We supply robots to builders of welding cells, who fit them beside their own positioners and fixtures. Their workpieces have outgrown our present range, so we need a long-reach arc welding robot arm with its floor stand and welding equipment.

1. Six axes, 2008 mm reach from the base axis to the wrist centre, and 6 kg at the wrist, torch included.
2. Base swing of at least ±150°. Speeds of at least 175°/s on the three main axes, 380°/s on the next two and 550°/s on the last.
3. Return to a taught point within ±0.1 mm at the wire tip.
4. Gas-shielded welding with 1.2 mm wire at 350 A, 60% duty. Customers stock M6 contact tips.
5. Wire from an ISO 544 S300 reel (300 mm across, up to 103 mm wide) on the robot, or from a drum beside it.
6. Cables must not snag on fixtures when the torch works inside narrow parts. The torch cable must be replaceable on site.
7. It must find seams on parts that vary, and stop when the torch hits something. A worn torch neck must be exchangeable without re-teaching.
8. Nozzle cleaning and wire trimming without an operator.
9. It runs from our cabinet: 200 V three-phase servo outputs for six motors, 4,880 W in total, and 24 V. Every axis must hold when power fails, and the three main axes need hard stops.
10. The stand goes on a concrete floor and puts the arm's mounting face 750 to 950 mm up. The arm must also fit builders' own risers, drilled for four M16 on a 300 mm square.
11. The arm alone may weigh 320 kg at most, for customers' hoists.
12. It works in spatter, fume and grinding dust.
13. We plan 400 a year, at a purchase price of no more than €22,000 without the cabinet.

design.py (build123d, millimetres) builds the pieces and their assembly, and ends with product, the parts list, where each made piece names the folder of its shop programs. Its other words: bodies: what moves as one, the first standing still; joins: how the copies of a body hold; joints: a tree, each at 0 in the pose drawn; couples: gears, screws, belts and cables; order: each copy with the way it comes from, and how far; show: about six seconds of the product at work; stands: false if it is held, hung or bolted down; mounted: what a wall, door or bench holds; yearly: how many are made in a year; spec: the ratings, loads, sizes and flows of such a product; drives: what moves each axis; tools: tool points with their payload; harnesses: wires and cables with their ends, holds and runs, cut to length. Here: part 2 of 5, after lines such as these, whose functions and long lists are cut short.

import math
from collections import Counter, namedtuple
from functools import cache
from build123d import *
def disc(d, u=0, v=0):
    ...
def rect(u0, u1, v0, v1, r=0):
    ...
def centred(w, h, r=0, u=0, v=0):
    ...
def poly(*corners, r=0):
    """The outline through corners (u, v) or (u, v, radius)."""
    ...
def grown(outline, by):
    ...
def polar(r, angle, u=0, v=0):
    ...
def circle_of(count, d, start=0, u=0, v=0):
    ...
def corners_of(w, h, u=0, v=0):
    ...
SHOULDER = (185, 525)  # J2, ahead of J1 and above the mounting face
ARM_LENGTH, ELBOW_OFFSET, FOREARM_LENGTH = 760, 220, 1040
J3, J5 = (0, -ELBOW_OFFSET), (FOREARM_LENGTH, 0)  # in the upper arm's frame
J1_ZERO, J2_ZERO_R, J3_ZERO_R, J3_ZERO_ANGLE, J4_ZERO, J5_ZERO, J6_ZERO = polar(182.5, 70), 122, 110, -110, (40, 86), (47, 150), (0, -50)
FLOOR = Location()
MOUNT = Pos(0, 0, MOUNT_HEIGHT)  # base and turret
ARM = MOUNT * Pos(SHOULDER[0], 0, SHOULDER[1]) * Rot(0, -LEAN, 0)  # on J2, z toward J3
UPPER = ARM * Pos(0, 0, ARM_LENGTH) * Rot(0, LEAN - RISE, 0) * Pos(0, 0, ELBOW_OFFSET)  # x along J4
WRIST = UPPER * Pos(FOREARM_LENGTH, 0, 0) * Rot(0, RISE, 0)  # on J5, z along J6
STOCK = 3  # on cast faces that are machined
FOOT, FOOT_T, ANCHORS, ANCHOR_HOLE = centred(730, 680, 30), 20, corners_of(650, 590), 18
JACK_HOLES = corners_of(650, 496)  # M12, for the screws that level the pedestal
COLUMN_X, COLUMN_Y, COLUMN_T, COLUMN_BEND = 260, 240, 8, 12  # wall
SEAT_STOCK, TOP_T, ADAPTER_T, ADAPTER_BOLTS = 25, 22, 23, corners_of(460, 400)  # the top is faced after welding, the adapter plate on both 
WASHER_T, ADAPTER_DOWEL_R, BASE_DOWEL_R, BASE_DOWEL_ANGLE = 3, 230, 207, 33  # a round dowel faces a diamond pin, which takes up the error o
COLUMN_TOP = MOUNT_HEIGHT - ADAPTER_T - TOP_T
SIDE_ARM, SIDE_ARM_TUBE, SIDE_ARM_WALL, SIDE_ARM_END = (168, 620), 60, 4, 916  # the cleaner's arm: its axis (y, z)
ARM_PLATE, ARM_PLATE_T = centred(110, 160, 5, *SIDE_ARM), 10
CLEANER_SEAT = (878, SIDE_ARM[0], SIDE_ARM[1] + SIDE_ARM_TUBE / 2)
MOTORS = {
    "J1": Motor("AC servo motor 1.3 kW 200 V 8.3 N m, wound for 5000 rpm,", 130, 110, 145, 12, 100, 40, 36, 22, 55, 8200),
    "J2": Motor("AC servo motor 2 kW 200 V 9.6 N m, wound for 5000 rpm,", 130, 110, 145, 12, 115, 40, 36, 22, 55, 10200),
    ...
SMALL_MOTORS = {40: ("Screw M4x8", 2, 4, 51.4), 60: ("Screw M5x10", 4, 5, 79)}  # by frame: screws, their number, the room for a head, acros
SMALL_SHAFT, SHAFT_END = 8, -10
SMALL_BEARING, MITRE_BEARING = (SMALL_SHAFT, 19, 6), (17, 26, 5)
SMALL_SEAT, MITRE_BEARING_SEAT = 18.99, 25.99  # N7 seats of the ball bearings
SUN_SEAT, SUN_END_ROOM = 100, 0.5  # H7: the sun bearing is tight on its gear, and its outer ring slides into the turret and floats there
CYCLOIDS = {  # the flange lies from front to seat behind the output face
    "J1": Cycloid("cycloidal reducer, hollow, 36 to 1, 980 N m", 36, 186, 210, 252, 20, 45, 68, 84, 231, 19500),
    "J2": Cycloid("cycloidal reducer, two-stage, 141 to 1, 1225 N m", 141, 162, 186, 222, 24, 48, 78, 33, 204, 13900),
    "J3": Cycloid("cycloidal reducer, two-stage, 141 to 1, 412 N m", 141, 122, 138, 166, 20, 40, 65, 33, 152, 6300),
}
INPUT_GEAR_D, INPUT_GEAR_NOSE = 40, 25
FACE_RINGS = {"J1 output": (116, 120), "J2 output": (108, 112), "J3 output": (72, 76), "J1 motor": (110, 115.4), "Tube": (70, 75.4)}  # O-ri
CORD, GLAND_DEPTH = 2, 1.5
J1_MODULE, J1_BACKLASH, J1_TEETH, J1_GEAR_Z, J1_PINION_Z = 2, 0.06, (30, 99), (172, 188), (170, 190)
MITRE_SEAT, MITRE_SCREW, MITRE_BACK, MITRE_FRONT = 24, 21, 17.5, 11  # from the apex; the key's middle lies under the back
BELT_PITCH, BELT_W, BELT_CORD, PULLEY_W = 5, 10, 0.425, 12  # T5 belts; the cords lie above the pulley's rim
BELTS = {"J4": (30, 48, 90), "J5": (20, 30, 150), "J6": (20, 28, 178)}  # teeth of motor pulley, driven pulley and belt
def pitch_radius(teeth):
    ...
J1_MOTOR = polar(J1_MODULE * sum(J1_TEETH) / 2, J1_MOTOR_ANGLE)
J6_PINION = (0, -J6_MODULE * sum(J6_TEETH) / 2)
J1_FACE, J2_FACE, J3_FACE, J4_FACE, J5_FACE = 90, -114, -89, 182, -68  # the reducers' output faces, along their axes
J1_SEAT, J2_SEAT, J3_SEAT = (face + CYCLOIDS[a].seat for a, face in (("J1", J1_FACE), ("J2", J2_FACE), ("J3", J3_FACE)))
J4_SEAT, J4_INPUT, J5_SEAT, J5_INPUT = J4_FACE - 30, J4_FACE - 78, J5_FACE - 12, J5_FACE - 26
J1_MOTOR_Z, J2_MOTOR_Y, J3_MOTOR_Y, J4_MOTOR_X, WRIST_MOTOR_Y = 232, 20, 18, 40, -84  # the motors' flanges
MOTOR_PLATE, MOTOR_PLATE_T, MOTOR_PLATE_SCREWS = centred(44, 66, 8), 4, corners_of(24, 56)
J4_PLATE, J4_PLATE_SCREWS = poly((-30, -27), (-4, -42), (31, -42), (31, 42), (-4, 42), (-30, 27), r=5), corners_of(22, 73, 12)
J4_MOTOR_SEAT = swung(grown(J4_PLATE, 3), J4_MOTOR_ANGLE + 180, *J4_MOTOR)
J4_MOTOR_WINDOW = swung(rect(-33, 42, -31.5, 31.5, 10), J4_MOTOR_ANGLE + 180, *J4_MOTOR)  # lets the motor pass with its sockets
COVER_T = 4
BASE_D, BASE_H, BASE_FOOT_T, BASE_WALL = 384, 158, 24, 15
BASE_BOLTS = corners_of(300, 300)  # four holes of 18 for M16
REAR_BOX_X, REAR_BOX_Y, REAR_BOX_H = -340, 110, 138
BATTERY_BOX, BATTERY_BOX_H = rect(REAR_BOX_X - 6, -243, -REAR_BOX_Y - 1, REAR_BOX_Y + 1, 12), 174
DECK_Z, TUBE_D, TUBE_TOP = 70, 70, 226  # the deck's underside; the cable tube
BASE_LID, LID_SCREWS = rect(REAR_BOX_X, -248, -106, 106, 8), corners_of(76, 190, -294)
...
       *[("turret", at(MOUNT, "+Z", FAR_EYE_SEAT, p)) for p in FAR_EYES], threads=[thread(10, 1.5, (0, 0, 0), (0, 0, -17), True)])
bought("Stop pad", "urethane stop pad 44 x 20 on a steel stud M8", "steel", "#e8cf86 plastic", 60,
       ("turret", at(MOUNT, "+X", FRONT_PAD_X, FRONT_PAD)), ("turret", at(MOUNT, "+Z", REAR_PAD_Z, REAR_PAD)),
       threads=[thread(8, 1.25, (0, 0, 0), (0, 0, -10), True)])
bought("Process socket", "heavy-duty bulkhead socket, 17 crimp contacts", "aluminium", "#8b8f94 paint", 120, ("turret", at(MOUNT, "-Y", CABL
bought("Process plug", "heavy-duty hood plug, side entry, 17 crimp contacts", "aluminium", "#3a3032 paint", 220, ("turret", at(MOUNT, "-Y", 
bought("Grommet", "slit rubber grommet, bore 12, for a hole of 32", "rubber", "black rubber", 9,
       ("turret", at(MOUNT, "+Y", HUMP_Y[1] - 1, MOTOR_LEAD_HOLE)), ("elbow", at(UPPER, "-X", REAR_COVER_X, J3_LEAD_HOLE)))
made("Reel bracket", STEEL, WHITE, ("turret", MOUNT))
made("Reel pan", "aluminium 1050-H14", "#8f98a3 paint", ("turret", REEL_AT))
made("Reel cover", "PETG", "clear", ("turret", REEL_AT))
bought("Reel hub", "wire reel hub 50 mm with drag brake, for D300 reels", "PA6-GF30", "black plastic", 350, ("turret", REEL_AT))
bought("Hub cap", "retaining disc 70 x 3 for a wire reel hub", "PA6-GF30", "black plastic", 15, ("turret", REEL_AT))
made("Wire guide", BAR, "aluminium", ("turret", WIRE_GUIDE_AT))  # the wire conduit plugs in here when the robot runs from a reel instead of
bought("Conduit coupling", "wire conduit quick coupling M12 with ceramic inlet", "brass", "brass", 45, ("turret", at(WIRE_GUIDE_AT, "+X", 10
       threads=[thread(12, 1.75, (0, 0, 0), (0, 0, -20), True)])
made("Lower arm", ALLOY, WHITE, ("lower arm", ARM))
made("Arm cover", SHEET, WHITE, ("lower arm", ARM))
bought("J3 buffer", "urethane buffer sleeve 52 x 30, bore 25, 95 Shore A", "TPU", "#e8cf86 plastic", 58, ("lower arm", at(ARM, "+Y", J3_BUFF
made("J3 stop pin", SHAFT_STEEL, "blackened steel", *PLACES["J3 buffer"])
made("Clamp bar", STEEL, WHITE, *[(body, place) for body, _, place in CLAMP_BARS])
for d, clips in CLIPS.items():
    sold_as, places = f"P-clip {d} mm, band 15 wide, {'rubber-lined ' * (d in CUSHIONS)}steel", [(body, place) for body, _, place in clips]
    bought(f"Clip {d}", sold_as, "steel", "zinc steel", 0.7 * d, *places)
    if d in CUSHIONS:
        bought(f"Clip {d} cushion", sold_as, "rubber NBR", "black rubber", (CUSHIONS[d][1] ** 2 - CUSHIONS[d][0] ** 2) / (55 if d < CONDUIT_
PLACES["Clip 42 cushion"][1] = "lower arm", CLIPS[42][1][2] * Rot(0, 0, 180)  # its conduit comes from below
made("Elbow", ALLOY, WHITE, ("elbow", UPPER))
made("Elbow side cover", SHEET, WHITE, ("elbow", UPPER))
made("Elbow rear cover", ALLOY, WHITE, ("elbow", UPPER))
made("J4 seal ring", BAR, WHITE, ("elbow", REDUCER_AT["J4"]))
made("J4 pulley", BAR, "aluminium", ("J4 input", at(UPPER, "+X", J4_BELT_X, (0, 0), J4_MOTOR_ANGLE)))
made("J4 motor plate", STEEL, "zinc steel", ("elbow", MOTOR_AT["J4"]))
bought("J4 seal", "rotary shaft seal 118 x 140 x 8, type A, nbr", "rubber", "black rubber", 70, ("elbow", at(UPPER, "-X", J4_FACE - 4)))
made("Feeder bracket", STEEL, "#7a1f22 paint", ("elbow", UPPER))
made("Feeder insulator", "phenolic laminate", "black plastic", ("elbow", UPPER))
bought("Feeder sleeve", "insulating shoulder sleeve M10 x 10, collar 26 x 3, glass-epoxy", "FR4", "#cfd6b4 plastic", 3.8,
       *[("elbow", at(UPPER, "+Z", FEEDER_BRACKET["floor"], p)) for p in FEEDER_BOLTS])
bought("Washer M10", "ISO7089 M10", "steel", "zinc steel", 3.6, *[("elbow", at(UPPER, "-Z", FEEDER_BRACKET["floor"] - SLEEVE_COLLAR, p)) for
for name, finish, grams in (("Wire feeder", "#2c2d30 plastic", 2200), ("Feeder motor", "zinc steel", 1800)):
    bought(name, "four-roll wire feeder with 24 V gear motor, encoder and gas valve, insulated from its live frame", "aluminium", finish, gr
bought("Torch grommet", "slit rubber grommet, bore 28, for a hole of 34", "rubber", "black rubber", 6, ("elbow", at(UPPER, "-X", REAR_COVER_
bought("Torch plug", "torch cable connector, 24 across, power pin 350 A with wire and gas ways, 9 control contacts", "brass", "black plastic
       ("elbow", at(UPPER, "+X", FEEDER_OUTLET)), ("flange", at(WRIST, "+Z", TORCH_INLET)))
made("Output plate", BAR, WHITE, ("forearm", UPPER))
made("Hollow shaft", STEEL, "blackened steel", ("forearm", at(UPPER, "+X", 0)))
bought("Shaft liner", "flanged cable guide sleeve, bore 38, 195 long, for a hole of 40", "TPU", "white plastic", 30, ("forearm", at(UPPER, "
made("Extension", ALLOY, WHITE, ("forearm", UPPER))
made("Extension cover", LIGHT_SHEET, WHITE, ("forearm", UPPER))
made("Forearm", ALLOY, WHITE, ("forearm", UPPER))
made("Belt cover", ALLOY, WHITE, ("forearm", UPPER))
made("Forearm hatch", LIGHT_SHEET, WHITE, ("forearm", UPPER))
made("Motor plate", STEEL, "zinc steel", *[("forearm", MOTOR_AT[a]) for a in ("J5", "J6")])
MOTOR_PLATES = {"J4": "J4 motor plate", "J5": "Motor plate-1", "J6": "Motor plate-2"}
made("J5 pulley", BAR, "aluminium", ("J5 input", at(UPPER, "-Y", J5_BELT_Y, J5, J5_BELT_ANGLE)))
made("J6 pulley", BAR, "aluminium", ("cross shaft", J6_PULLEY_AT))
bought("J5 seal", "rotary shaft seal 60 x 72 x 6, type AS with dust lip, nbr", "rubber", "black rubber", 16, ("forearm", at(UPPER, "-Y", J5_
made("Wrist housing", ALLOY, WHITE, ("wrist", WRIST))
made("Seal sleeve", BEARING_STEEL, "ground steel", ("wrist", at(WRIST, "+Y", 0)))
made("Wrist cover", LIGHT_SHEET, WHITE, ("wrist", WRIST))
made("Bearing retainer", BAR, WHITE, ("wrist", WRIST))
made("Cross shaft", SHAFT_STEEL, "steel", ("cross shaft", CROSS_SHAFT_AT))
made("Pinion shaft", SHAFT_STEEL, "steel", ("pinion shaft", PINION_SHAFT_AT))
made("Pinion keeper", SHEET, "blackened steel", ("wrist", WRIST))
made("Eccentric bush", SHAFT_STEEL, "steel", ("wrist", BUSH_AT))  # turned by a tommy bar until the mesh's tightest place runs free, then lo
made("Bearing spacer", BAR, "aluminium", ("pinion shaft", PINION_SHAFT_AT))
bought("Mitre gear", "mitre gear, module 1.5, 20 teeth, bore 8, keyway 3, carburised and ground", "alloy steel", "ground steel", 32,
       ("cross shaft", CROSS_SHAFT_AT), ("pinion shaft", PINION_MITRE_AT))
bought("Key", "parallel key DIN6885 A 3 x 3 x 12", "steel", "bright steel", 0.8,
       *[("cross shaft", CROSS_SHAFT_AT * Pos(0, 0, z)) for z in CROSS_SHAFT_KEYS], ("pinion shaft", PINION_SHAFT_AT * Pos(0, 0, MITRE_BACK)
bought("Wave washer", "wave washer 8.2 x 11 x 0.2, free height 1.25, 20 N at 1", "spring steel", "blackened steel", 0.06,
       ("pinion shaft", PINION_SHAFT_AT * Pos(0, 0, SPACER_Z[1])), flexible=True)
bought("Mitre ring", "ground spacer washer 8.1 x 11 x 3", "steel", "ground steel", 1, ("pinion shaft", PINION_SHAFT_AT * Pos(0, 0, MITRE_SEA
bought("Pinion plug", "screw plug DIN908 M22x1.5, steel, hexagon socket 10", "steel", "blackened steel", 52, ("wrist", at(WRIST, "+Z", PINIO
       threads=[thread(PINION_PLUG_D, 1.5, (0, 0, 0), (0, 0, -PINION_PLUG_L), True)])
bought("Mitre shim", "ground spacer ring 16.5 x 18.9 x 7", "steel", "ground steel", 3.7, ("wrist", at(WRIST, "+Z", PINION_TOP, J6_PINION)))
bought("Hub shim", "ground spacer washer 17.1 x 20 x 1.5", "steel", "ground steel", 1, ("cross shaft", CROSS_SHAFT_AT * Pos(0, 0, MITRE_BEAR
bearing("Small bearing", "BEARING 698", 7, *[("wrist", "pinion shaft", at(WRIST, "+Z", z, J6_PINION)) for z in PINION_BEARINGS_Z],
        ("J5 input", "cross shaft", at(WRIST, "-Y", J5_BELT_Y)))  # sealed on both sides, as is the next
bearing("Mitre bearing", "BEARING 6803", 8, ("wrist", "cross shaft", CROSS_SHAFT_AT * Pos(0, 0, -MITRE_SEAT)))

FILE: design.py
bearing("J6 bearing", "cross-roller bearing CRB 6013 UU, sealed, bore 60, outside 90, 13 wide", 300, ("wrist", "flange", at(WRIST, "+Z", J6_BEARING_Z[0])))
bought("J6 seal", "rotary shaft seal 55 x 63 x 5, type A, nbr", "rubber", "black rubber", 9, ("wrist", at(WRIST, "-Z", PINION_BEARINGS_Z[0] + J6_SEAL[2])))
bought("Flange seal", "rotary shaft seal 70 x 78 x 5, type A, fkm", "rubber", "black rubber", 11, ("wrist", at(WRIST, "+Z", J6_BEARING_Z[0] - FLANGE_SEAL[2])))
made("Ring gear", SHAFT_STEEL, "steel", ("flange", WRIST * Rot(0, 0, RING_GEAR_TURN)))
bought("Wrist grommet", "sleeve grommet, bore 45, 53 long, for a hole of 48", "TPU", "black plastic", 16, ("flange", at(WRIST, "+Z", WRIST_BLOCK_Z[1])))
made("Tool flange", SHAFT_STEEL, "blackened steel", ("flange", WRIST))

made("Insulator", "phenolic laminate", "black plastic", ("flange", WRIST))
made("Torch ring", BAR, "#77746f paint", ("flange", WRIST))
made("Torch arm", BAR, "#77746f paint", ("flange", WRIST))
bought("Insulating sleeve", "insulating shoulder sleeve M4 x 10, collar 10 x 3, glass-epoxy", "FR4", "#cfd6b4 plastic", 0.6,
       *[("flange", at(WRIST, "+Z", TORCH_RING_Z, p)) for p in TOOL_SCREWS])
bought("Washer M4", "ISO7089 M4", "steel", "zinc steel", 0.3, *[("flange", at(WRIST, "-Z", TORCH_RING_Z - SLEEVE_COLLAR, p)) for p in TOOL_SCREWS])
bought("Collision sensor", "torch collision sensor 24 V, normally closed", "aluminium", BLACK, 260, ("flange", WRIST))
for name, material, finish, grams in (("Pull feeder", "PBT-GF30", "black plastic", 750), ("Pull motor", "aluminium", "aluminium", 380), ("Neck holder", "brass", "nickel", 200),
                                      ("Holder insulator", "PPS-GF40", "black plastic", 8), ("Neck socket", "copper", "copper", 50), ("Gas coupling", "aluminium", "white plastic", 40)):
    bought(name, "servo pull-feed torch body 350 A, 24 V", material, finish, grams, ("flange", WRIST))
made("Neck nut", "brass C360", "brass", ("flange", WRIST))
made("Neck bush", "phenolic laminate", "black plastic", ("flange", WRIST))
made("Neck plug", "brass C360", "brass", ("flange", WRIST))
bought("Neck O-ring", f"O-ring 8 x {CORD}, fkm", "rubber FKM", "black rubber", 0.2, ("flange", at(WRIST, "+Z", PLUG_Z[2] + GLAND_DEPTH - CORD / 2)))
made("Torch neck", "copper", "nickel", ("flange", WRIST))
bought("Neck sleeve", "glass-silicone insulating hose 18 x 0.8, 250 C", "silicone", "#b9bbbd plastic", 8, ("flange", WRIST))
bought("Wire liner", "steel spiral neck liner 3.2 x 1.6 for 1.2 mm wire", "spring steel", "steel", 10, ("flange", WRIST), flexible=True)
bought("Liner nipple", "crimp nipple 5 x 12 with inlet cone, for a 3.2 liner", "brass", "brass", 1.3, ("flange", WRIST))
bought("Nozzle insulator", "gas nozzle insulator M18 x 1.5 to M24 x 1 for 350 A torches, ceramic, 800 C", "ceramic", "#1b1b1d plastic", 14, ("flange", NECK_END))
made("Diffuser", "copper", "copper", ("flange", NECK_END))
bought("Spatter guard", "ceramic gas distributor and spatter guard for 350 A torches, 800 C", "ceramic", "white plastic", 6, ("flange", NECK_END))
made("Nozzle", "copper", "nickel", ("flange", NECK_END))
bought("Contact tip", "contact tip M6 x 45 for 1.2 mm wire", "copper", "copper", 14, ("flange", NECK_END * Pos(0, 0, TIP_SEAT)),
       threads=[thread(6, 1, (0, 0, 0), (0, 0, -7), True)])
made("Sensor mount", BAR, "aluminium", ("flange", WRIST))
made("Sensor bar", BAR, "aluminium", ("flange", SENSOR_AT))
bought("Seam sensor", "laser seam sensor 24 V", "aluminium", "aluminium", 520, ("flange", SENSOR_AT))

MOTOR_PARTS = {"stator": (BLACK, 0.58), "rotor": ("bright steel", 0.22), "brake": (BLACK, 0.16), "encoder": ("black plastic", 0.035), "encoder board": ("green plastic", 0.005)}
for a, m in MOTORS.items():
    for part, (finish, share) in MOTOR_PARTS.items():
        bought(f"{a} motor {part}", m.name + " with 24 V brake and absolute encoder", "steel", finish, share * m.grams,
               (f"{a} rotor", ROTOR_AT[a]) if part == "rotor" else (MOTOR_ON[a], MOTOR_AT[a]))
for a, c in CYCLOIDS.items():
    case, carrier = CYCLOID_ON[a]
    bought(f"{a} reducer case", c.name, "alloy steel", "grey steel", 0.34 * c.grams, (case, REDUCER_AT[a]))
    bought(f"{a} reducer carrier", c.name, "alloy steel", "bright steel", 0.57 * c.grams, (carrier, REDUCER_AT[a]))
    bought(f"{a} reducer bearing", c.name, "bearing steel", "ground steel", 0.02 * c.grams, *[(case, REDUCER_AT[a] * Pos(0, 0, z)) for z in (-40, 6 - c.length)])
    bought(f"{a} reducer seal", c.name, "rubber", "black rubber", 0.005 * c.grams, (case, at(REDUCER_AT[a], "-Z", -7)))
    bought(f"{a} reducer input gear", c.name, "alloy steel", "bright steel", 0.04 * c.grams, ("J1 sun", MOUNT) if a == "J1" else (f"{a} rotor", MOTOR_AT[a]))
    bought(f"{a} O-ring", f"O-ring {c.pilot - 3.2:g} x {CORD}, nbr", "rubber NBR", "black rubber", 2, (case, REDUCER_AT[a] * Pos(0, 0, -c.seat - 5)))
for (name, (bore_d, _)), (body, mouth) in zip(FACE_RINGS.items(), [*[(CYCLOID_ON[a][1], REDUCER_AT[a]) for a in CYCLOIDS], ("turret", MOTOR_AT["J1"]), ("base", at(MOUNT, "+Z", DECK_Z))]):
    bought(f"{name} O-ring", f"O-ring {bore_d} x {CORD}, nbr", "rubber NBR", "black rubber", bore_d / 80, (body, mouth * Pos(0, 0, GLAND_DEPTH - CORD / 2)))
for a, sold_as, fixed, moving, grams in (("J4", "strain wave reducer, size 40, hollow shaft 46, open output, ratio 50, 137 N m", "elbow", "forearm", (5236, 1540, 660)),
                                         ("J5", "strain wave reducer, size 20, flat, hollow shaft 20, ratio 50, 17 N m, 39 peak", "forearm", "wrist", (420, 200, 90))):
    for part, body, weight in zip(("housing", "output", "input"), (fixed, moving, f"{a} input"), grams):
        bought(f"{a} reducer {part}", sold_as, "alloy steel", "grey steel" if part == "housing" else "bright steel", weight, (body, REDUCER_AT[a]))
for a, (small, _, teeth) in BELTS.items():
    bought(f"{a} belt", f"timing belt T5, 10 wide, endless, {teeth * BELT_PITCH} long, {teeth} teeth", "rubber", "black rubber", 0.12 * teeth,
           (MOTOR_ON[a], BELT_AT[a]), flexible=True)
    bought(f"{a} motor pulley", f"flanged timing pulley T5, zero gap, {small} teeth, no hub, bore {MOTORS[a].shaft} with keyway", "aluminium", "aluminium", small ** 2 / 18,
           (f"{a} rotor", BELT_AT[a]))

# ================================================================ screws
# Each set: size, frame, the side that the heads look to, their level, points, grip down to the thread,
# the pieces passed, the piece tapped, and the depth of the counterbore.
# Socket screws are class 12.9. All go in with thread locker, which also seals the plugs and the screws in the motors' shafts;
# wrist cover and bearing retainer lie on flange sealant. Neither compound is a piece
Screws = namedtuple("Screws", "size frame side level points grip through into sink", defaults=[0])
PITCH = {3: 0.5, 4: 0.7, 5: 0.8, 6: 1, 8: 1.25, 10: 1.5, 12: 1.75, 16: 2, 20: 2.5, 22: 1.5}  # M22 is the fine thread of DIN 908
CLEARANCE = {3: 3.4, 4: 4.5, 5: 5.5, 6: 6.6, 8: 9, 10: 11, 12: 13.5, 16: 18, 20: 22}
HEAD = {3: 5.5, 4: 7, 5: 8.5, 6: 10, 8: 13, 10: 16, 12: 18, 16: 24, 20: 30}
COUNTERBORE = {3: 6.5, 4: 8, 5: 10, 6: 11, 8: 15, 10: 18, 12: 20, 16: 33}
HEX_KEY = {3: 2.5, 4: 3, 5: 4, 6: 5, 8: 6, 10: 8, 12: 10, 16: 14, 20: 17}
STANDARD = {"Screw": "ISO4762", "Plated screw": "ISO4762", "Bolt": "ISO4017", "Set screw": "ISO4026", "Plug": "ISO4026", "Dowel": "ISO2338",
            "Diamond pin": "diamond dowel pin, hardened and ground,", "Screw with washer": "socket screw and captive washer assembly, washer 300 HV,"}
DOWEL_KINDS, SEAT_PINS = ("Dowel", "Diamond pin"), {"dowel": ("Dowel 10x24", 1), "diamond pin": ("Diamond pin 10x24", -1)}
SHOCK_PINS = {"dowel": ("Dowel 4x12", -1), "diamond pin": ("Diamond pin 4x12", 1)}


def cover_screws(size, frame, side, seat, points, cover, into, t=COVER_T):
    return Screws(size, frame, side, seat + (t if side[0] == "+" else -t), points, t, [cover], into)


def motor_screws(axis, into):
    m = MOTORS[axis]
    size, count = SMALL_MOTORS.get(m.square, ("Screw M8x25", 4))[:2]
    return Screws(size, MOTOR_AT[axis], "-Z", -m.flange, circle_of(count, m.holes, 45), m.flange, [f"{axis} motor stator"], into)


def set_screw(d, length, frame, z, rim, into, shaft=SMALL_SHAFT):
    """It holds a keyed hub along its shaft, a quarter turn from the key, in a hole tapped from the rim."""
    return Screws(f"Set screw M{d}x{length}", frame, "+Y", shaft / 2 + length, [(0, z)], shaft / 2 + length - rim, [], into)


SCREWS = {
    "adapter": cover_screws("Screw M20x50", MOUNT, "+Z", -ADAPTER_T, ADAPTER_BOLTS, "Adapter plate", "Top plate", ADAPTER_T + WASHER_T),
    **{f"adapter {pin}": Screws(size, MOUNT, "+Z", 12 - ADAPTER_T, [(way * ADAPTER_DOWEL_R, 0)], 12, ["Adapter plate"], "Top plate") for pin, (size, way) in SEAT_PINS.items()},
    **{f"base {pin}": Screws(size, MOUNT * Rot(0, 0, BASE_DOWEL_ANGLE), "+Z", 12, [(way * BASE_DOWEL_R, 0)], 12, ["Base"], "Adapter plate") for pin, (size, way) in SEAT_PINS.items()},
    "side arm": cover_screws("Bolt M8x20", FLOOR, "+X", COLUMN_X, corners_of(76, 126, *SIDE_ARM), "Side arm plate", "Column half", ARM_PLATE_T),
    "earth block": Screws("Plated screw M6x16", FLOOR, "+X", COLUMN_X + 8, [(-75, 556), (-75, 584)], 8, ["Earth block"], "Column half", 7),
    "cleaner": Screws("Bolt M8x25", Pos(*CLEANER_SEAT), "+Z", 10, [(-52, -11), (-52, 11)], 10 + SIDE_ARM_WALL, ["Torch cleaner", "Side arm"], "Nut plate"),
    "cleaner lip": cover_screws("Plated screw M5x8", Pos(*CLEANER_SEAT), "-Y", -SIDE_ARM_TUBE / 2, [(-29, -17.5), (29, -17.5)], "Torch cleaner", "Side arm", 3),
    "cleaner tray": cover_screws("Screw M5x12", Pos(*CLEANER_SEAT), "+X", 40, [(-10, 20), (56, 20)], "Cleaner tray", "Torch cleaner", 3),
    "cleaner cylinders": Screws("Screw M6x20", Pos(*CLEANER_SEAT), "+X", 36, [(14, 292), (14, 320)], 10, ["Cleaner cylinders"], "Torch cleaner", 60),

    **{f"cleaner {cover}": Screws("Plated screw M4x8", Pos(*CLEANER_SEAT), "-Y", y, points, 0, [], "Torch cleaner")
       for cover, y, points in (("hood", -32, [(24, 70), (24, 244)]), ("guard", 22, [(147, 166), (169, 166)]), ("cutter", 30, [(132, 123), (181, 123), (156, 258)]))},
    "base": Screws("Plated screw M16x40", MOUNT, "+Z", 18, BASE_BOLTS, 18, ["Base"], "Adapter plate", 8),
    "base lid": cover_screws("Screw M5x12", MOUNT, "+Z", BATTERY_BOX_H, LID_SCREWS, "Base lid", "Base"),
    "battery": cover_screws("Screw M4x12", MOUNT, "+Z", BATTERY_BOX_H, [(-294, -30), (-294, 30)], "Base lid", "Battery"),
    "connector plate": cover_screws("Screw M5x12", MOUNT, "-X", REAR_BOX_X, CONNECTOR_SCREWS, "Connector plate", "Base"),
    "base floor": cover_screws("Screw M4x8", MOUNT, "-Z", BASE_FLOOR_Z, BASE_FLOOR_SCREWS, "Base floor", "Base", BASE_FLOOR_T),
    **{f"socket {n}": cover_screws("Screw M4x8", MOUNT, "-X", REAR_BOX_X - COVER_T, corners_of(*SOCKET_SCREWS, *p), socket, "Connector plate", 4)
       for n, (p, (socket, _, _)) in enumerate(zip(SOCKETS, BASE_SOCKETS.values()), 1)},
    "J1 stop": cover_screws("Screw M10x40", MOUNT, "+Z", J1_STOP_Z, J1_STOP_SCREWS, "J1 stop block", "Base", J1_STOP_T),
    "cable tube": cover_screws("Screw M5x16", MOUNT, "-Z", DECK_Z, circle_of(4, 86, 45), "Cable tube", "Base", 5),
    "J1 output": cover_screws("Screw M12x40", MOUNT, "-Z", J1_FACE, circle_of(9, 150), "Base", "J1 reducer carrier", J1_FACE - DECK_Z),
    "J1 case": cover_screws("Screw M10x40", MOUNT, "-Z", J1_SEAT, circle_of(12, CYCLOIDS["J1"].bolts, 5), "J1 reducer case", "Turret", 25),
    "centre gear": Screws("Screw M5x20", MOUNT, "+Z", J1_GEAR_Z[0] + 10.5, circle_of(6, 100), 10.5, ["Centre gear"], "J1 reducer input gear", 5.5),
    "J1 shaft": Screws("Screw M6x20", MOTOR_AT["J1"], "+Z", 60, [(0, 0)], 5, [], "J1 motor rotor"),
    **{f"{a} shaft": cover_screws("Screw M6x40", MOTOR_AT[a], "+Z", MOTORS[a].reach, [(0, 0)], f"{a} reducer input gear", f"{a} motor rotor", INPUT_GEAR_NOSE)
       for a in ("J2", "J3")},
    "J1 motor": motor_screws("J1", "Turret"),
    "J2 motor": motor_screws("J2", "Turret"),
    "J3 motor": motor_screws("J3", "Elbow"),
    "J2 case": cover_screws("Screw M10x40", MOUNT, "-Y", J2_SEAT, circle_of(12, CYCLOIDS["J2"].bolts, 15, *SHOULDER), "J2 reducer case", "Turret", 24),
    "J2 output": cover_screws("Screw with washer M12x40", ARM, "-Y", J2_FACE, J2_SCREWS, "Lower arm", "J2 reducer carrier", J2_FACE - J2_FLOOR + ARM_WASHER_T),
    "J3 case": cover_screws("Screw M8x35", UPPER, "-Y", J3_SEAT, circle_of(12, CYCLOIDS["J3"].bolts, 15, *J3), "J3 reducer case", "Elbow", 20),
    "J3 output": cover_screws("Screw with washer M12x55", ARM, "-Y", J3_FACE, J3_SCREWS, "Lower arm", "J3 reducer carrier", J3_FACE - J3_FLOOR + ARM_WASHER_T),
    "J1 grease": Screws("Plug M10x10", MOUNT, "+Z", GEAR_CASE_TOP - 6, [(48, 82), (72, 63)], 0, [], "Turret", 8),  # filler and vent
    "J1 drain": Screws("Plug M16x16", J1_DRAIN_AT, "+X", BASE_D / 2 - 3, [(0, J1_DRAIN_Z)], -3, [], "Base"),
    "J2 grease": Screws("Plug M10x10", MOUNT * Pos(SHOULDER[0], 0, SHOULDER[1]) * Rot(0, -110, 0), "+X", BARREL_D / 2 - 3, [(-18, 0)], -3, [], "Turret"),
    "J3 drain": Screws("Plug M10x10", UPPER, "-X", 3 - ELBOW_BARREL_D / 2, [(-19, J3[1])], -3, [], "Elbow"),
    "J2 drain": Screws("Plug M10x10", ARM, "-Y", J2_FLOOR, [polar(48, -68)], 0, [], "Lower arm"),
    "J3 grease": Screws("Plug M10x10", ARM, "-Y", J3_FLOOR, [(0, ARM_LENGTH)], 0, [], "Lower arm"),
    "turret side": cover_screws("Screw M6x12", MOUNT, "-Y", CABLE_BOX_Y[0], TURRET_COVER_SCREWS, "Turret side cover", "Turret"),
    "turret top": cover_screws("Screw M5x12", MOUNT, "+Z", HUMP_TOP, TOP_COVER_SCREWS, "Turret top cover", "Turret"),
    "process socket": Screws("Screw M4x12", MOUNT, "-Y", CABLE_BOX_Y[0] - 4, corners_of(62, 54, *HOOD), 4, ["Process socket"], "Turret", 5),
    "process plug": Screws("Screw M4x12", MOUNT, "-Y", CABLE_BOX_Y[0] - 15, [(HOOD[0], HOOD[1] + v) for v in (-25, 25)], 6, ["Process plug"], "Process socket", 40),
    "reel bracket": cover_screws("Screw M8x25", MOUNT, "+Y", REEL_BRACKET_Y, [(x, 213) for x in (-80, -44, -8)], "Reel bracket", "Turret", REEL_BRACKET_T),
    "reel hub": Screws("Screw M6x20", REEL_AT, "-Z", -REEL_BRACKET_T, circle_of(3, 56), REEL_BRACKET_T + REEL_PAN_T, ["Reel bracket", "Reel pan"], "Reel hub"),
    "reel cover": Screws("Bolt M10x30", REEL_AT, "+Z", REEL_H, [(0, 0)], REEL_H - REEL_SEAT[1], ["Reel cover", "Hub cap"], "Reel hub"),
    "wire guide": cover_screws("Screw M6x25", WIRE_GUIDE_AT, "-Z", 0, [(0, -8), (0, 8)], "Reel bracket", "Wire guide", REEL_BRACKET_T),
    "arm cover": cover_screws("Screw M6x16", ARM, "-Y", ARM_FACE, ARM_COVER_SCREWS, "Arm cover", "Lower arm"),
    "elbow side": cover_screws("Screw M6x16", UPPER, "-Y", ELBOW_BOX_Y, ELBOW_COVER_SCREWS, "Elbow side cover", "Elbow"),
    "elbow rear": Screws("Screw M5x20", UPPER, "-X", ELBOW_X[0] - REAR_COVER_RIM, REAR_COVER_SCREWS, REAR_COVER_RIM, ["Elbow rear cover"], "Elbow", 3),
    "feeder bracket": cover_screws("Screw M8x20", UPPER, "-X", REAR_COVER_X, [(-22, -48), (22, -48)], "Feeder bracket", "Elbow rear cover", FEEDER_BRACKET["t"]),
    "feeder": cover_screws("Bolt M10x30", UPPER, "-Z", FEEDER_FLOOR, FEEDER_BOLTS, "Feeder sleeve", "Wire feeder",
                           FEEDER_FLOOR - FEEDER_BRACKET["floor"] + SLEEVE_COLLAR + FEEDER_WASHER_T),
    **{f"torch plug {n}": set_screw(6, 8, place, -5, 14, feeder, POWER_PIN_D) for n, feeder, (_, place) in zip((1, 2), ("Wire feeder", "Pull feeder"), PLACES["Torch plug"])},
    "feeder motor": Screws("Screw M4x16", UPPER, "+Y", 38, circle_of(3, 72, 90, *FEEDER_MOTOR), 8, ["Feeder motor"], "Wire feeder", 26),
    "J4 housing": Screws("Screw M6x35", UPPER, "+X", J4_SEAT + 21, circle_of(12, 158, 15), 21, ["J4 seal ring", "J4 reducer housing"], "Elbow", 6),
    "J4 pulley": cover_screws("Screw M4x16", UPPER, "-X", J4_INPUT, circle_of(6, 55), "J4 pulley", "J4 reducer input", 10),
    "J4 output": Screws("Screw M6x20", UPPER, "+X", J4_FACE + 11, circle_of(12, 88, 15), 11, ["Output plate"], "J4 reducer output", 9),
    "hollow shaft": cover_screws("Screw M4x16", UPPER, "+X", EXTENSION_X[0] - 3, circle_of(4, 59), "Hollow shaft", "Output plate", 7),
    "spare low": Screws("Screw M4x8", UPPER, "-Y", -73, [(191, -19)], 0, [], "Output plate"),  # these two blank the threads for a user's cable bracket
    "spare high": Screws("Screw M4x8", UPPER * Pos(0, -62.5, 40) * Rot(-35, 0, 0), "-Y", 0, [(191, 0)], 0, [], "Output plate"),
    "extension low": Screws("Screw M10x40", UPPER, "+X", EXTENSION_X[0] + 22, LOW_BOLTS, 22, ["Extension"], "Output plate"),
    "extension high": Screws("Screw M10x35", UPPER, "+X", EXTENSION_X[0] + 14, HIGH_BOLTS, 14, ["Extension"], "Output plate"),
    "forearm low": Screws("Screw M10x35", UPPER, "+X", EXTENSION_X[1] + 19, LOW_BOLTS, 19, ["Forearm"], "Extension"),
    "forearm high": cover_screws("Screw M10x35", UPPER, "-X", EXTENSION_X[1], HIGH_BOLTS, "Extension", "Forearm", EXTENSION_FLANGES[1]),
    "forearm dowels": Screws("Dowel 6x16", UPPER, "+X", EXTENSION_X[1] + 7, DOWELS, 7, ["Forearm"], "Extension"),
    "extension cover": cover_screws("Screw M4x8", UPPER, "-Y", EXTENSION_FACE, EXTENSION_COVER_SCREWS, "Extension cover", "Extension", EXTENSION_COVER_T),
    "hatch": cover_screws("Screw M5x12", UPPER, "-Y", FOREARM_Y[0], HATCH_SCREWS, "Forearm hatch", "Forearm", EXTENSION_COVER_T),
    "belt cover": Screws("Screw M5x16", UPPER, "-Y", FOREARM_Y[0] - 7, BELT_COVER_SCREWS, 7, ["Belt cover"], "Forearm", 24),
    **{f"{a} motor": motor_screws(a, piece) for a, piece in MOTOR_PLATES.items()},
    **{f"{a} plate": Screws("Screw M4x12", MOTOR_AT[a], "+Z", MOTOR_PLATE_T, J4_PLATE_SCREWS if a == "J4" else MOTOR_PLATE_SCREWS, MOTOR_PLATE_T, [], MOTOR_ON[a].title())
       for a in BELTS},
    **{f"{a} motor pulley": set_screw(3, 8, BELT_AT[a], 0, pitch_radius(BELTS[a][0]), f"{a} motor pulley", MOTORS[a].shaft) for a in BELTS},
    "J5 housing": cover_screws("Screw M3x16", UPPER, "-Y", J5_SEAT, circle_of(12, 83, 15, *J5), "J5 reducer housing", "Forearm", 7),
    "J5 pulley": Screws("Screw M3x12", UPPER, "-Y", J5_INPUT - 7.5, circle_of(4, 29, 45, *J5), 7.5, ["J5 pulley"], "J5 reducer input", 4.5),
    "J5 output": cover_screws("Screw M3x16", WRIST, "+Y", J5_FACE, [polar(22.5, a) for a in range(-30, 211, 30)], "Wrist housing", "J5 reducer output", 11),
    "J6 pulley": set_screw(4, 10, J6_PULLEY_AT, 0, pitch_radius(BELTS["J6"][1]), "J6 pulley"),

    "cross mitre": set_screw(3, 4, CROSS_SHAFT_AT, -MITRE_SCREW, MITRE_BEARING[0] / 2, "Mitre gear-1"),
    "pinion mitre": set_screw(3, 4, PINION_MITRE_AT, -MITRE_SCREW, MITRE_BEARING[0] / 2, "Mitre gear-2"),
    "eccentric bush": Screws("Set screw M4x10", BUSH_AT, "-X", -BUSH_D / 2 - 10, [(0, BUSH_SCREW_Z)], -2, [], "Wrist housing"),
    "keeper": cover_screws("Screw M3x6", WRIST, "-Z", PINION_BEARINGS_Z[0], KEEPER_SCREWS, "Pinion keeper", "Wrist housing", KEEPER_T),
    "wrist cover": cover_screws("Screw M3x8", WRIST, "+Y", WRIST_BARREL_Y[1], WRIST_COVER_SCREWS, "Wrist cover", "Wrist housing", EXTENSION_COVER_T),
    "ring gear": Screws("Screw M3x30", WRIST, "-Z", FLANGE_Z + 5, circle_of(8, 54), RING_SPIGOT_Z - FLANGE_Z - 5, ["Tool flange"], "Ring gear"),
    "retainer": Screws("Screw M4x20", WRIST, "-Z", RETAINER_Z + 5, RETAINER_SCREWS, WRIST_BLOCK_Z[0] - RETAINER_Z - 5 + CRUSH, ["Bearing retainer"], "Wrist housing", 5),
    "tool dowel": Screws("Dowel 4x12", WRIST, "-Z", FLANGE_Z - 6, [polar(TOOL_CIRCLE / 2, 0)], 6, ["Insulator"], "Tool flange"),
    "torch dowel": Screws("Dowel 4x12", WRIST, "+Z", INSULATOR_Z + 6, [polar(TOOL_CIRCLE / 2, 115)], 6, ["Insulator"], "Torch ring"),
    "neck dowel": Screws("Dowel 3x8", WRIST, "+Z", PLUG_Z[1] + 4, [PLUG_DOWEL], 4, ["Neck socket"], "Neck plug"),
    "tool": cover_screws("Plated screw M4x30", WRIST, "-Z", FLANGE_Z, TOOL_SCREWS, "Insulator", "Tool flange", INSULATOR_T + TORCH_RING_T + SLEEVE_COLLAR + TOOL_WASHER_T),
    "torch arm": Screws("Screw M5x16", WRIST, "+Z", TORCH_RING_Z + 4.5, [(-37, -6), (-37, 6)], 4.5, ["Torch ring"], "Torch arm", 5.5),
    # Two pins in each joint of the torch's mount keep the tool point; a diamond pin takes up the error of pitch between arm and sensor
    "torch arm dowels": Screws("Dowel 3x8", WRIST, "-Z", TORCH_RING_Z - 4, [(-31, -9.5), (-31, 9.5)], 4, ["Torch arm"], "Torch ring"),
    **{f"collision sensor {pin}": Screws(size, SHOCK_PINS_AT, "+X", -45, [(way * math.hypot(*SHOCK_PIN), 0)], 6, ["Collision sensor"], "Torch arm")
       for pin, (size, way) in SHOCK_PINS.items()},
    "pull feeder dowels": Screws("Dowel 4x12", WRIST, "+X", -14, [(10, TORCH_MOUNT_Z + v) for v in (-20, 20)], 6, ["Pull feeder"], "Collision sensor"),
    "collision sensor": cover_screws("Screw M6x25", WRIST, "-X", -51, [(0, TORCH_MOUNT_Z + v) for v in (-16, 16)], "Torch arm", "Collision sensor", 13),
    "pull feeder": Screws("Screw M5x16", WRIST, "+X", -12, [(-10, TORCH_MOUNT_Z + v) for v in (-16, 16)], 8, ["Pull feeder"], "Collision sensor", 30),
    "pull feeder block": Screws("Plated screw M4x8", WRIST, "+X", 50, [(y, -275) for y in (-30, -12, 6)], 0, [], "Pull feeder"),
    "seam sensor guard": Screws("Screw M3x6", SENSOR_AT, "+Z", 0, [(178, y) for y in (16, 35, 54)], 0, [], "Seam sensor"),
    "sensor mount": Screws("Plated screw M4x25", WRIST, "+Y", SENSOR_MOUNT_Y[0] + 19, [(0, -291), (0, -302)], 19, ["Sensor mount"], "Neck holder", 1),
    "sensor bar": Screws("Plated screw M5x20", SENSOR_AT, "+Z", SENSOR_BAR_T + 13, [(-20, 0), (20, 0)], 13, ["Sensor mount"], "Sensor bar", 7),
    "seam sensor": cover_screws("Plated screw M5x20", SENSOR_AT, "+Z", 0, [(155, 0), (175, 0)], "Sensor bar", "Seam sensor", SENSOR_BAR_T),
    **{f"clamp bar {n}": cover_screws("Screw M4x12", place, "+Z", 0, [(32, 0), (44, 0)], f"Clamp bar-{n}", piece, CLAMP_BAR_T)
       for n, (_, piece, place) in enumerate(CLAMP_BARS, 1)},
    **{f"clip {d} {n}": cover_screws(size, place, "+Z", 0, [(clip_reach(d), 0)], f"Clip {d}-{n}", piece, 2 * CLIP_T)
       for d, size in CLIP_SCREWS.items() for n, (_, piece, place) in enumerate(CLIPS[d], 1)},
}

# The holes that the screws ask of each piece, in its own coordinates; they go down the place's z.
Drilling = namedtuple("Drilling", "kind place d depth")
HOLES, SCREW_COPIES = {}, {}


def copy_of(name):
    """The piece's name, the copy's number, its body and its place."""
    piece, number = (name, 1) if name in PLACES else (name.rpartition("-")[0], int(name.rpartition("-")[2]))
    return piece, number, *PLACES[piece][number - 1]


def ask_hole(name, kind, place, d, depth):
    piece, number, _, own = copy_of(name)
    if number == 1:
        HOLES.setdefault(piece, []).append(Drilling(kind, own.inverse() * place, d, depth))


def screw_size(name):
    kind, _, size = name.rpartition(" ")
    return kind, *map(int, size.lstrip("M").split("x"))


for label, s in SCREWS.items():
    kind, d, length = screw_size(s.size)
    PIECES[s.size] = {"bought": f"{STANDARD[kind]} {s.size.split()[-1]}", "finish": "zinc steel" if kind in ("Bolt", "Plated screw") else "blackened steel"}
    for point in s.points:
        head = at(s.frame, s.side, s.level, point)
        mouth = head * Pos(0, 0, -s.grip)
        PLACES.setdefault(s.size, []).append((copy_of(s.into)[2], head * Rot(180, 0, 0) if kind in DOWEL_KINDS else head))
        SCREW_COPIES.setdefault(label, []).append(f"{s.size}-{len(PLACES[s.size])}")
        if kind in DOWEL_KINDS:
            ask_hole(s.into, "ream", mouth, round(0.997 * d, 2), length - s.grip + 1)
            ask_hole(s.through[0], "ream", mouth * Rot(180, 0, 0), d + 0.01, s.grip + 2)
            continue
        ask_hole(s.into, "tap", mouth, d, length - s.grip + 1.5 * PITCH[d])
        if kind == "Plug":
            ask_hole(s.into, "blind", mouth, d - PITCH[d], 36)  # on into the grease room
        for name in s.through:
            ask_hole(name, "drill", head, CLEARANCE[d], s.grip)
        if s.sink:
            ask_hole((s.through or [s.into])[0], "sink", head * Pos(0, 0, s.sink), COUNTERBORE[d], s.sink)
for size, grams in (("10x24", 12), ("4x12", 1)):
    PIECES[f"Diamond pin {size}"].update(material="alloy steel", finish="ground steel", grams=grams)
for length, grams in ((40, 58), (55, 71)):
    PIECES[f"Screw with washer M12x{length}"].update(material="alloy steel", grams=grams, threads=[thread(12, PITCH[12], (0, 0, -ARM_WASHER_T), (0, 0, -length), True)])
for name, into, d, length in (("Eye bolt", ["Turret"] * 3, 10, 17), ("Stop pad", ["Turret"] * 2, 8, 10), ("Earth stud", EARTH_STUDS, 6, 9),
                              ("Conduit coupling", ["Wire guide"], 12, 20), ("Spray knob", ["Torch cleaner"], 8, 12), ("Pinion plug", ["Wrist housing"], PINION_PLUG_D, PINION_PLUG_L)):
    for piece, (_, place) in zip(into, PLACES[name]):
        ask_hole(piece, "tap", place, d, length + 1.5 * PITCH[d])
for _, place in PLACES["Insulating sleeve"]:
    ask_hole("Torch ring", "drill", place * Pos(0, 0, TORCH_RING_T), 6.2, TORCH_RING_T)
for _, place in PLACES["Feeder sleeve"]:
    ask_hole("Feeder bracket", "drill", place * Pos(0, 0, FEEDER_BRACKET["t"]), FEEDER_SLEEVE_D + 0.5, FEEDER_BRACKET["t"])
ask_hole("Turret", "drill", at(MOUNT * Pos(SHOULDER[0], 0, SHOULDER[1]) * Rot(0, 35, 0), "+X", BARREL_D / 2, (-98, 0)), 8, 25)  # weep hole outside the J2 seal
for point in TRANSPORT_HOLES:
    ask_hole("Turret", "tap", at(MOUNT, "+X", TRANSPORT_LUG_X, point), 8, 16)
for point in ZERO_BLOCK_HOLES:
    ask_hole("Turret", "tap", at(MOUNT, "-Y", ZERO_BLOCK_Y, point), 6, 12)
ask_hole("Turret", "blind", at(MOUNT, "-Y", NECK[4][3] - 1, NECK_HOLE), 6, 6)
ask_hole("Lower arm", "tap", at(ARM, "+X", 51, (ARM_PARTING, 583)), 8, 12)
ask_hole("Extension", "tap", at(UPPER, "+X", EXTENSION_X[0] + EXTENSION_FLANGES[0], (-38, 108)), 4, 8)
ask_hole("Base", "blind", at(J1_DRAIN_AT, "+X", BASE_D / 2, (0, J1_DRAIN_Z)), 12, BASE_D / 2 - J1_DRAIN_R)
ask_hole("Base", "blind", at(J1_DRAIN_AT, "+Z", J1_FACE - GLAND_DEPTH, (J1_DRAIN_R, 0)), 8, J1_FACE - GLAND_DEPTH - J1_DRAIN_Z)
# Each axis is mastered with a pin through these reamed holes. They line up with the turret facing ahead, the lower arm upright,
# the forearm level and the flange facing down
for name, place, d, depth in (
        ("Turret", at(MOUNT, "-Z", TURRET_SKIRT_Z, J1_ZERO), 6, 39), ("Base", at(MOUNT, "+Z", BASE_H, J1_ZERO), 6, 12),
        ("Lower arm", at(ARM, "+Y", J2_FACE - 3, (0, J2_ZERO_R)), 6, 32), ("Turret", at(MOUNT, "-Y", J2_FACE, polar(J2_ZERO_R, 90, *SHOULDER)), 6, 12),
        ("Elbow", at(UPPER, "+Y", J3_ZERO_LUG_Y[1], polar(J3_ZERO_R, J3_ZERO_ANGLE, *J3)), 6, 50),
        ("Lower arm", at(ARM, "+Y", J3_FACE + 5, polar(J3_ZERO_R, J3_ZERO_ANGLE, 0, ARM_LENGTH)), 6, 12),
        ("Extension", at(UPPER, "-X", EXTENSION_X[0], J4_ZERO), 4, 24), ("Output plate", at(UPPER, "+X", EXTENSION_X[0], J4_ZERO), 4, 23),
        ("Elbow", at(UPPER, "+X", ELBOW_X[1], J4_ZERO), 4, 8),
        ("Wrist housing", at(WRIST, "-Y", WRIST_BARREL_Y[0], polar(*J5_ZERO)), 4, 35), ("Forearm", at(UPPER, "+Y", J5_PAD_Y, polar(*J5_ZERO, *J5)), 4, 8),
        ("Tool flange", at(WRIST, "-Z", FLANGE_Z, J6_ZERO), 4, 14), ("Bearing retainer", at(WRIST, "-Z", RETAINER_Z, J6_ZERO), 4, 6)):
    ask_hole(name, "ream", place, d, depth)
ask_hole("Insulator", "drill", at(WRIST, "-Z", INSULATOR_Z, J6_ZERO), CLEARANCE[4], INSULATOR_T)
for name in ("Hub cap", "Reel cover"):
    ask_hole(name, "drill", at(REEL_AT, "+Z", REEL_H, REEL_PEG), 6.2, REEL_H - REEL_SEAT[1])

for point in DRAINS:
    ask_hole("Base", "drill", at(MOUNT, "+Z", J1_FACE, point), DRAIN_D, J1_FACE - DECK_Z)
for point in ARM_VENTS:
    ask_hole("Lower arm", "drill", at(ARM, "+Y", J3_FACE + 4, point), DRAIN_D, 40)
for point in ANCHORS:
    ask_hole("Foot plate", "drill", Pos(*point, FOOT_T), ANCHOR_HOLE, FOOT_T)
for point in JACK_HOLES:
    ask_hole("Foot plate", "tap", Pos(*point, FOOT_T), 12, FOOT_T)
for _, z in SCREWS["sensor mount"].points:
    ask_hole("Sensor mount", "drill", at(WRIST, "+Y", SENSOR_MOUNT_Y[1], (-45, z)), CLEARANCE[4], SENSOR_MOUNT_Y[1] - SENSOR_MOUNT_Y[0])  # for a shorter neck
ask_hole("Wrist housing", "blind", at(BUSH_AT, "-X", -58, (0, BUSH_SCREW_Z)), 4.5, 35)  # the way to the bush's set screw
for angle in range(0, 360, 60):
    ask_hole("Eccentric bush", "drill", at(BUSH_AT * Rot(0, 0, angle), "+Y", 9, (0, BUSH_Z[2] - 2.5)), 2.5, 3)  # for the tommy bar
for side in ("+X", "+Y"):
    ask_hole("Diffuser", "drill", at(NECK_END, side, 6, (0, 16 if side == "+X" else 20)), GAS_PORT, 12)

# ================================================================ milled faces, pockets and bores
# Each cut clears its outline from a level out to its side, as far as the mouth. A seat is a fitting bore (H7, unless its size says less)
# with a chamfer to lead in, a deep seat is led in by a short, wider step; a spigot or a land leaves the diameter "keep" standing.
Cut = namedtuple("Cut", "kind what side level mouth outline keep", defaults=[0])
LEAD_IN, LEAD_STEP = 0.6, (0.1, 1)  # the step: how much wider, how deep


def face(what, side, level, outline, stock=8):
    return Cut("face", what, side, level, level + (stock if side[0] == "+" else -stock), outline)


def seat(what, side, level, mouth, d, point=(0, 0)):
    return Cut("seat", what, side, level, mouth, disc(d, *point))


def gland(ring_name, side, mouth, point=(0, 0)):
    return Cut("pocket", f"{ring_name} O-ring", side, mouth - (GLAND_DEPTH if side[0] == "+" else -GLAND_DEPTH), mouth, disc(FACE_RINGS[ring_name][1], *point))


def bore(what, side, level, mouth, d, point=(0, 0)):
    return Cut("pocket", what, side, level, mouth, disc(d, *point))


def pocket(what, side, level, mouth, outline):
    return Cut("pocket", what, side, level, mouth, outline)


def clip_seat(d, n, frame, side):
    """Two points of a clip's seat, under the bundle and under the screw, and its level."""
    ends = [list((frame.inverse() * CLIPS[d][n - 1][2] * Pos(x, 0, 0)).position) for x in (0, clip_reach(d))]
    level = [end.pop("XYZ".index(side[1])) for end in ends][0]
    return ends, round(level, 3)


def clip_face(d, n, frame, side):
    ends, level = clip_seat(d, n, frame, side)
    return pocket("clip seat", side, level, level + (3 if side[0] == "+" else -3), [(*end, 12) for end in ends])


def stud_seat(name):
    """The point and level of an earth stud that looks to -Y."""
    x, y, z = (round(v, 3) for v in (PLACES[name][0][1].inverse() * EARTH_STUDS[name][1]).position)
    return (x, z), y


def stud_face(name):
    point, level = stud_seat(name)
    return bore("earth seat", "-Y", level, level - 3, 22, point)


def reducer_bores(axis, centre, mouth, seat_y, motor_y):
    c, m = CYCLOIDS[axis], MOTORS[axis]
    return [bore(f"{axis} reducer flange", "-Y", seat_y, mouth - 1, c.flange + 3, centre), seat(f"{axis} reducer pilot", "-Y", seat_y + 26, seat_y, c.pilot, centre),
            pocket(f"{axis} motor face", "+Y", motor_y, motor_y + STOCK + 1, centred(m.square + 8, m.square + 8, 12, *centre)),
            seat(f"{axis} motor pilot", "+Y", motor_y - 6, motor_y, m.pilot, centre), seat(f"{axis} input seal", "+Y", motor_y - 15, motor_y - 6, 62, centre),
            bore(f"{axis} input gear", "+Y", -5, motor_y - 15, 48, centre)]


SEAT_HALVES = [rect(-400, 400, -330, 10), rect(-400, 400, -10, 330)]  # the plates are wider than the mill's travel
CUTS = {
    "Top plate": [face("seat", "+Z", COLUMN_TOP + TOP_T, half) for half in SEAT_HALVES],
    "Adapter plate": [face("seat", side, level, half) for side, level in (("-Z", -ADAPTER_T), ("+Z", 0)) for half in SEAT_HALVES],
    "Base": [
        face("mounting face", "-Z", 0, rect(-440, 300, -300, 300)), bore("screw face of the deck", "-Z", DECK_Z, DECK_Z - 4, 184), clip_face(20, 1, MOUNT, "-Z"), gland("Tube", "-Z", DECK_Z),
        face("lid face", "+Z", BATTERY_BOX_H, rect(-440, -200, -200, 200)), face("rim", "+Z", BASE_H, disc(BASE_D + 96)),
        bore("deck", "+Z", J1_FACE + 3, J1_FACE + 7, 212), seat("J1 carrier pilot", "+Z", J1_FACE, J1_FACE + 3, CYCLOIDS["J1"].carrier),
        gland("J1 output", "+Z", J1_FACE), seat("cable tube", "+Z", DECK_Z, J1_FACE - GLAND_DEPTH, TUBE_D),
        pocket("stop seat", "+Z", J1_STOP_Z, J1_STOP_Z + STOCK + 1, rect(-242, -204, -76, 76, 10.5)),
        face("connector face", "-X", REAR_BOX_X, rect(-200, 200, -80, 260)), pocket("socket window", "-X", REAR_BOX_X + 15, REAR_BOX_X - 1, rect(-83, 83, 17, 131, 11)),
        bore("earth seat", "-X", EARTH_STUD_X, EARTH_STUD_X - 3, 23, EARTH_STUD),
        *[bore("floor seat", "-Z", BASE_FLOOR_Z, -1, 30, p) for p in BASE_FLOOR_SCREWS]],
    "Turret": [
        face("J1 reducer face", "-Z", J1_SEAT, disc(GEAR_CASE_D + 90)), seat("J1 reducer pilot", "-Z", J1_SEAT + 20, J1_SEAT, CYCLOIDS["J1"].pilot),
        Cut("land", "skirt", "-Z", TURRET_SKIRT_Z, TURRET_SKIRT_Z - 9, disc(SKIRT_LAND[1]), SKIRT_LAND[0]),
        bore("gear room", "-Z", GEAR_ROOM_TOP, J1_SEAT + 20, 207), seat("sun bearing", "-Z", SUN_SEAT_Z, GEAR_ROOM_TOP, SUN_SEAT),
        seat("tube seal", "-Z", J1_SEAL_Z + 10, SUN_SEAT_Z, 90), bore("cable tube", "-Z", GEAR_CASE_TOP + 3, J1_SEAL_Z + 10, TUBE_D + 6),
        face("J1 motor face", "+Z", J1_MOTOR_Z, rect(-200, 110, J1_MOTOR[1] - 67, 260)),
        gland("J1 motor", "+Z", J1_MOTOR_Z, J1_MOTOR), seat("J1 motor pilot", "+Z", J1_MOTOR_Z - 6, J1_MOTOR_Z - GLAND_DEPTH, MOTORS["J1"].pilot, J1_MOTOR),
        bore("pinion room", "+Z", 164, J1_MOTOR_Z - 6, 70, J1_MOTOR),
        pocket("top cover face", "+Z", HUMP_TOP, HUMP_TOP + 6, rect(-250, -68, -90, 70, 11)), bore("eye bolt seat", "+Z", EYE_SEAT, EYE_SEAT + 6, 42, EYE),
        *[bore("far eye bolt seat", "+Z", FAR_EYE_SEAT, FAR_EYE_SEAT + 4, 26, p) for p in FAR_EYES],
        bore("rear pad seat", "+Z", REAR_PAD_Z, REAR_PAD_Z + 24, 48, REAR_PAD), pocket("conduit slot", "+Z", 270, 336, CONDUIT_SLOT), clip_face(20, 2, MOUNT, "+Z"),
        pocket("side cover face", "-Y", CABLE_BOX_Y[0], CABLE_BOX_Y[0] - STOCK - 1,
               poly((-360, 160), (-105, 160), (-105, 198), (150, 198), (150, 380), (-52.5, 380), (-52.5, 295, 14), (-91.5, 295, 14), (-91.5, 380), (-360, 380), r=11)),
        pocket("process socket", "-Y", CABLE_BOX_Y[0] + 14, CABLE_BOX_Y[0], centred(48, 38, 8, *HOOD)), clip_face(42, 1, MOUNT, "-Y"), stud_face("Turret"),
        pocket("front pad seat", "-Y", FRONT_PAD[0] + 25, CABLE_BOX_Y[0], rect(FRONT_PAD_X, FRONT_PAD_X + 32, FRONT_PAD[1] - 40, FRONT_PAD[1] + 40, 11)),
        face("barrel end", "-Y", J2_FACE, disc(BARREL_D + 20, *SHOULDER)),
        *reducer_bores("J2", SHOULDER, BARREL_Y[0], J2_SEAT, J2_MOTOR_Y), face("reel bracket face", "+Y", REEL_BRACKET_Y, rect(-200, 110, 168, 320)),
        bore("grommet seat", "+Y", HUMP_Y[1] - 1, HUMP_Y[1] + 3, 42, MOTOR_LEAD_HOLE), bore("grommet", "+Y", HUMP_Y[1] - 10, HUMP_Y[1] - 1, LEAD_HOLE_D, MOTOR_LEAD_HOLE)],
    "Lower arm": [
        face("cover face", "-Y", ARM_FACE, rect(-200, 120, 60, 720), 4), bore("J2 screw face", "-Y", J2_FLOOR, J2_FLOOR - 3, 169),
        bore("J3 screw face", "-Y", J3_FLOOR, J3_FLOOR - 3, 128, (0, ARM_LENGTH)), clip_face(42, 2, ARM, "-Y"), clip_face(42, 3, ARM, "-Y"), stud_face("Lower arm"),
        bore("J3 buffer seat", "+Y", J3_BUFFER_Y, J3_BUFFER_Y + 3, J3_BUFFER_D + 4, J3_BUFFER),
        seat("J3 stop pin", "+Y", J3_BUFFER_Y - J3_PIN_DEPTH, J3_BUFFER_Y, J3_PIN_D, J3_BUFFER),
        bore("J2 boss", "+Y", J2_FACE + 3, J2_FACE + 7, 186), seat("J2 carrier pilot", "+Y", J2_FACE, J2_FACE + 3, CYCLOIDS["J2"].carrier),
        bore("J3 boss", "+Y", J3_FACE + 3, J3_FACE + 5, 146, (0, ARM_LENGTH)), seat("J3 carrier pilot", "+Y", J3_FACE, J3_FACE + 3, CYCLOIDS["J3"].carrier, (0, ARM_LENGTH)),
        gland("J2 output", "+Y", J2_FACE), gland("J3 output", "+Y", J3_FACE, (0, ARM_LENGTH))],
    "Elbow": [
        pocket("rear face", "-X", ELBOW_X[0], ELBOW_X[0] - 5, grown(REAR_COVER, 3)), pocket("J4 motor seat", "-X", J4_MOTOR_X, ELBOW_X[0], J4_MOTOR_SEAT),
        pocket("J4 motor", "-X", J4_MOTOR_X + 15, J4_MOTOR_X, J4_MOTOR_WINDOW),
        face("front face", "+X", ELBOW_X[1], rect(-270, 200, -200, 200)), bore("J4 reducer flange", "+X", J4_SEAT, ELBOW_X[1], 176),
        seat("J4 reducer", "+X", 122, J4_SEAT, 140.1),  # a belt drives this unit, so its pilot may have play
        face("side cover face", "-Y", ELBOW_BOX_Y, rect(-60, 270, -210, 180)), pocket("conduit notch", "-Y", -132, ELBOW_BOX_Y, ELBOW_NOTCH), clip_face(42, 4, UPPER, "-Y"),
        stud_face("Elbow"), *reducer_bores("J3", J3, ELBOW_BARREL_Y[0], J3_SEAT, J3_MOTOR_Y)],
    "Elbow rear cover": [
        face("joint face", "+X", ELBOW_X[0], rect(-180, 220, -230, 180)), face("bracket face", "-X", REAR_COVER_X, rect(-180, 220, -230, 180)),
        bore("torch cable", "-X", REAR_COVER_X + 8, REAR_COVER_X, 34), bore("grommet", "-X", REAR_COVER_X + 8, REAR_COVER_X, LEAD_HOLE_D, J3_LEAD_HOLE)],

    "Feeder insulator": [bore("sleeve", "+Z", FEEDER_FLOOR - FEEDER_INSULATOR_T - 0.5, FEEDER_FLOOR, FEEDER_SLEEVE_D + 0.5, p) for p in FEEDER_BOLTS],
    "Output plate": [
        seat("reducer pilot", "-X", J4_FACE, OUTPUT_PLATE_X, 118), seat("hollow shaft flange", "+X", EXTENSION_X[0] - 3, EXTENSION_X[0], SPIGOT_D),
        bore("hollow shaft", "+X", OUTPUT_PLATE_X - 0.5, EXTENSION_X[0] - 3, 45)],
    "Extension": [
        pocket("cover face", "-Y", EXTENSION_FACE, EXTENSION_FACE - 4, rect(232, 601, -70, 80, 11)), clip_face(9, 1, UPPER, "-Y"), stud_face("Extension"),
        face("rear face", "-X", EXTENSION_X[0], rect(-160, 160, -160, 200)), seat("spigot", "-X", EXTENSION_X[0] + 28, EXTENSION_X[0], SPIGOT_D),
        face("front face", "+X", EXTENSION_X[1], rect(-160, 160, -160, 200))],
    "Forearm": [
        face("cover face", "-Y", FOREARM_Y[0], rect(530, 1190, -160, 220)), pocket("motor seats", "-Y", WRIST_MOTOR_Y, FOREARM_Y[0], rect(639, 765, 48, 120, 8)),
        pocket("motor window", "-Y", WRIST_MOTOR_Y + 13, WRIST_MOTOR_Y, WRIST_MOTOR_WINDOW),
        bore("J5 reducer flange", "-Y", J5_SEAT, FOREARM_Y[0], 92, J5), seat("J5 reducer", "-Y", J5_PAD_Y + 1, J5_SEAT, J5_SEAL[1], J5),
        bore("J5 pad", "+Y", J5_PAD_Y, J5_PAD_Y + STOCK + 1, J5_PAD_D + 6, J5), seat("J5 seal", "+Y", J5_FACE, J5_PAD_Y, J5_SEAL[1], J5),
        pocket("hatch", "-Y", FOREARM_Y[0] + 12, FOREARM_Y[0], rect(656, 708, -9, 14, 6)),
        pocket("bolt scoop", "-Y", -73, FOREARM_Y[0], rect(EXTENSION_X[1] + 19, 760, -100, -28, 14)),
        face("rear face", "-X", EXTENSION_X[1], rect(-200, 160, -160, 220)), bore("torch cable", "-X", EXTENSION_X[1] + 26, EXTENSION_X[1], TUNNEL_D),
        bore("motor leads", "-X", EXTENSION_X[1] + 26, EXTENSION_X[1], 22, LEAD_HOLE),
        *[pocket("bolt notch", "-Z", z + 10, -80, rect(EXTENSION_X[1] + 19, 735, y - 14, y + 14, 5.5)) for y, z in LOW_BOLTS]],
    "Belt cover": [face("joint face", "+Y", FOREARM_Y[0], rect(530, 1190, -160, 220))],
    "Wrist housing": [
        face("collar", "-Z", J6_COLLAR_Z, centred(280, 280)), Cut("spigot", "retainer face", "-Z", WRIST_BLOCK_Z[0] + CRUSH, J6_COLLAR_Z, disc(170), J6_COLLAR_D),
        seat("J6 bearing", "-Z", J6_BEARING_Z[1], J6_COLLAR_Z, 90),
        bore("gear room", "-Z", BUSH_Z[0], J6_BEARING_Z[1], 80), seat("J6 seal", "-Z", BUSH_Z[0] + J6_SEAL[2], BUSH_Z[0], J6_SEAL[1]),
        bore("cable way", "-Z", -21, BUSH_Z[0] + J6_SEAL[2], 57), pocket("pinion room", "-Z", BUSH_Z[0], J6_COLLAR_Z, PINION_ROOM),
        Cut("deep seat", "eccentric bush", "-Z", BUSH_Z[1], BUSH_Z[0], disc(BUSH_D, *BUSH_AXIS)), bore("pinion shaft", "-Z", MITRE_SEAT, BUSH_Z[1], 20, J6_PINION),
        bore("plug seat", "+Z", PINION_PLUG_Z, WRIST_BARREL_D / 2 + 1, 46, J6_PINION), bore("plug", "+Z", PINION_TOP + 2, PINION_PLUG_Z, 20, J6_PINION),
        Cut("deep seat", "upper pinion bearing", "+Z", MITRE_SEAT - 1, PINION_TOP + 2, disc(SMALL_BEARING[1] + 0.01, *J6_PINION)),
        face("pilot end", "-Y", J5_FACE - 3, centred(200, 200)), Cut("spigot", "reducer pilot", "-Y", J5_FACE, J5_FACE - 3, disc(70), J5_PILOT),
        Cut("spigot", "seal sleeve", "-Y", WRIST_BARREL_Y[0], J5_FACE, disc(160), J5_SLEEVE_BORE + 0.03),
        pocket("cover face", "+Y", WRIST_BARREL_Y[1], WRIST_BARREL_Y[1] + 3, rect(-75, 75, -21, 80, 11)), pocket("mitre room", "+Y", J5_FACE + 11, WRIST_BARREL_Y[1], MITRE_ROOM),
        bore("mitre teeth", "+Y", -63, J5_FACE + 11, 36, (0, 1)), Cut("deep seat", "mitre bearing", "+Y", J6_PINION[1] - MITRE_SEAT, -63, disc(MITRE_BEARING_SEAT)),
        bore("cross shaft", "-Y", J5_FACE, J5_FACE - 3, 22)],
    "Bearing retainer": [
        bore("housing's collar", "+Z", J6_COLLAR_Z - 0.5, WRIST_BLOCK_Z[0], J6_COLLAR_D + 0.4), seat("J6 bearing", "+Z", J6_BEARING_Z[0], J6_COLLAR_Z - 0.5, 90),
        seat("flange seal", "+Z", J6_BEARING_Z[0] - FLANGE_SEAL[2], J6_BEARING_Z[0], FLANGE_SEAL[1]),
        bore("spatter lip", "+Z", RETAINER_Z - 0.5, J6_BEARING_Z[0] - FLANGE_SEAL[2], FLANGE_SEAL[0] + 1)],
    "Eccentric bush": [Cut("deep seat", "pinion bearing", "-Z", SPACER_Z[0], BUSH_Z[0], disc(SMALL_SEAT, BUSH_THROW))],
    "Tool flange": [pocket("zero mark", "-Z", RETAINER_Z, FLANGE_Z, [(0, -FLANGE_D / 2 - y, 4.5) for y in (3.5, 9)])],
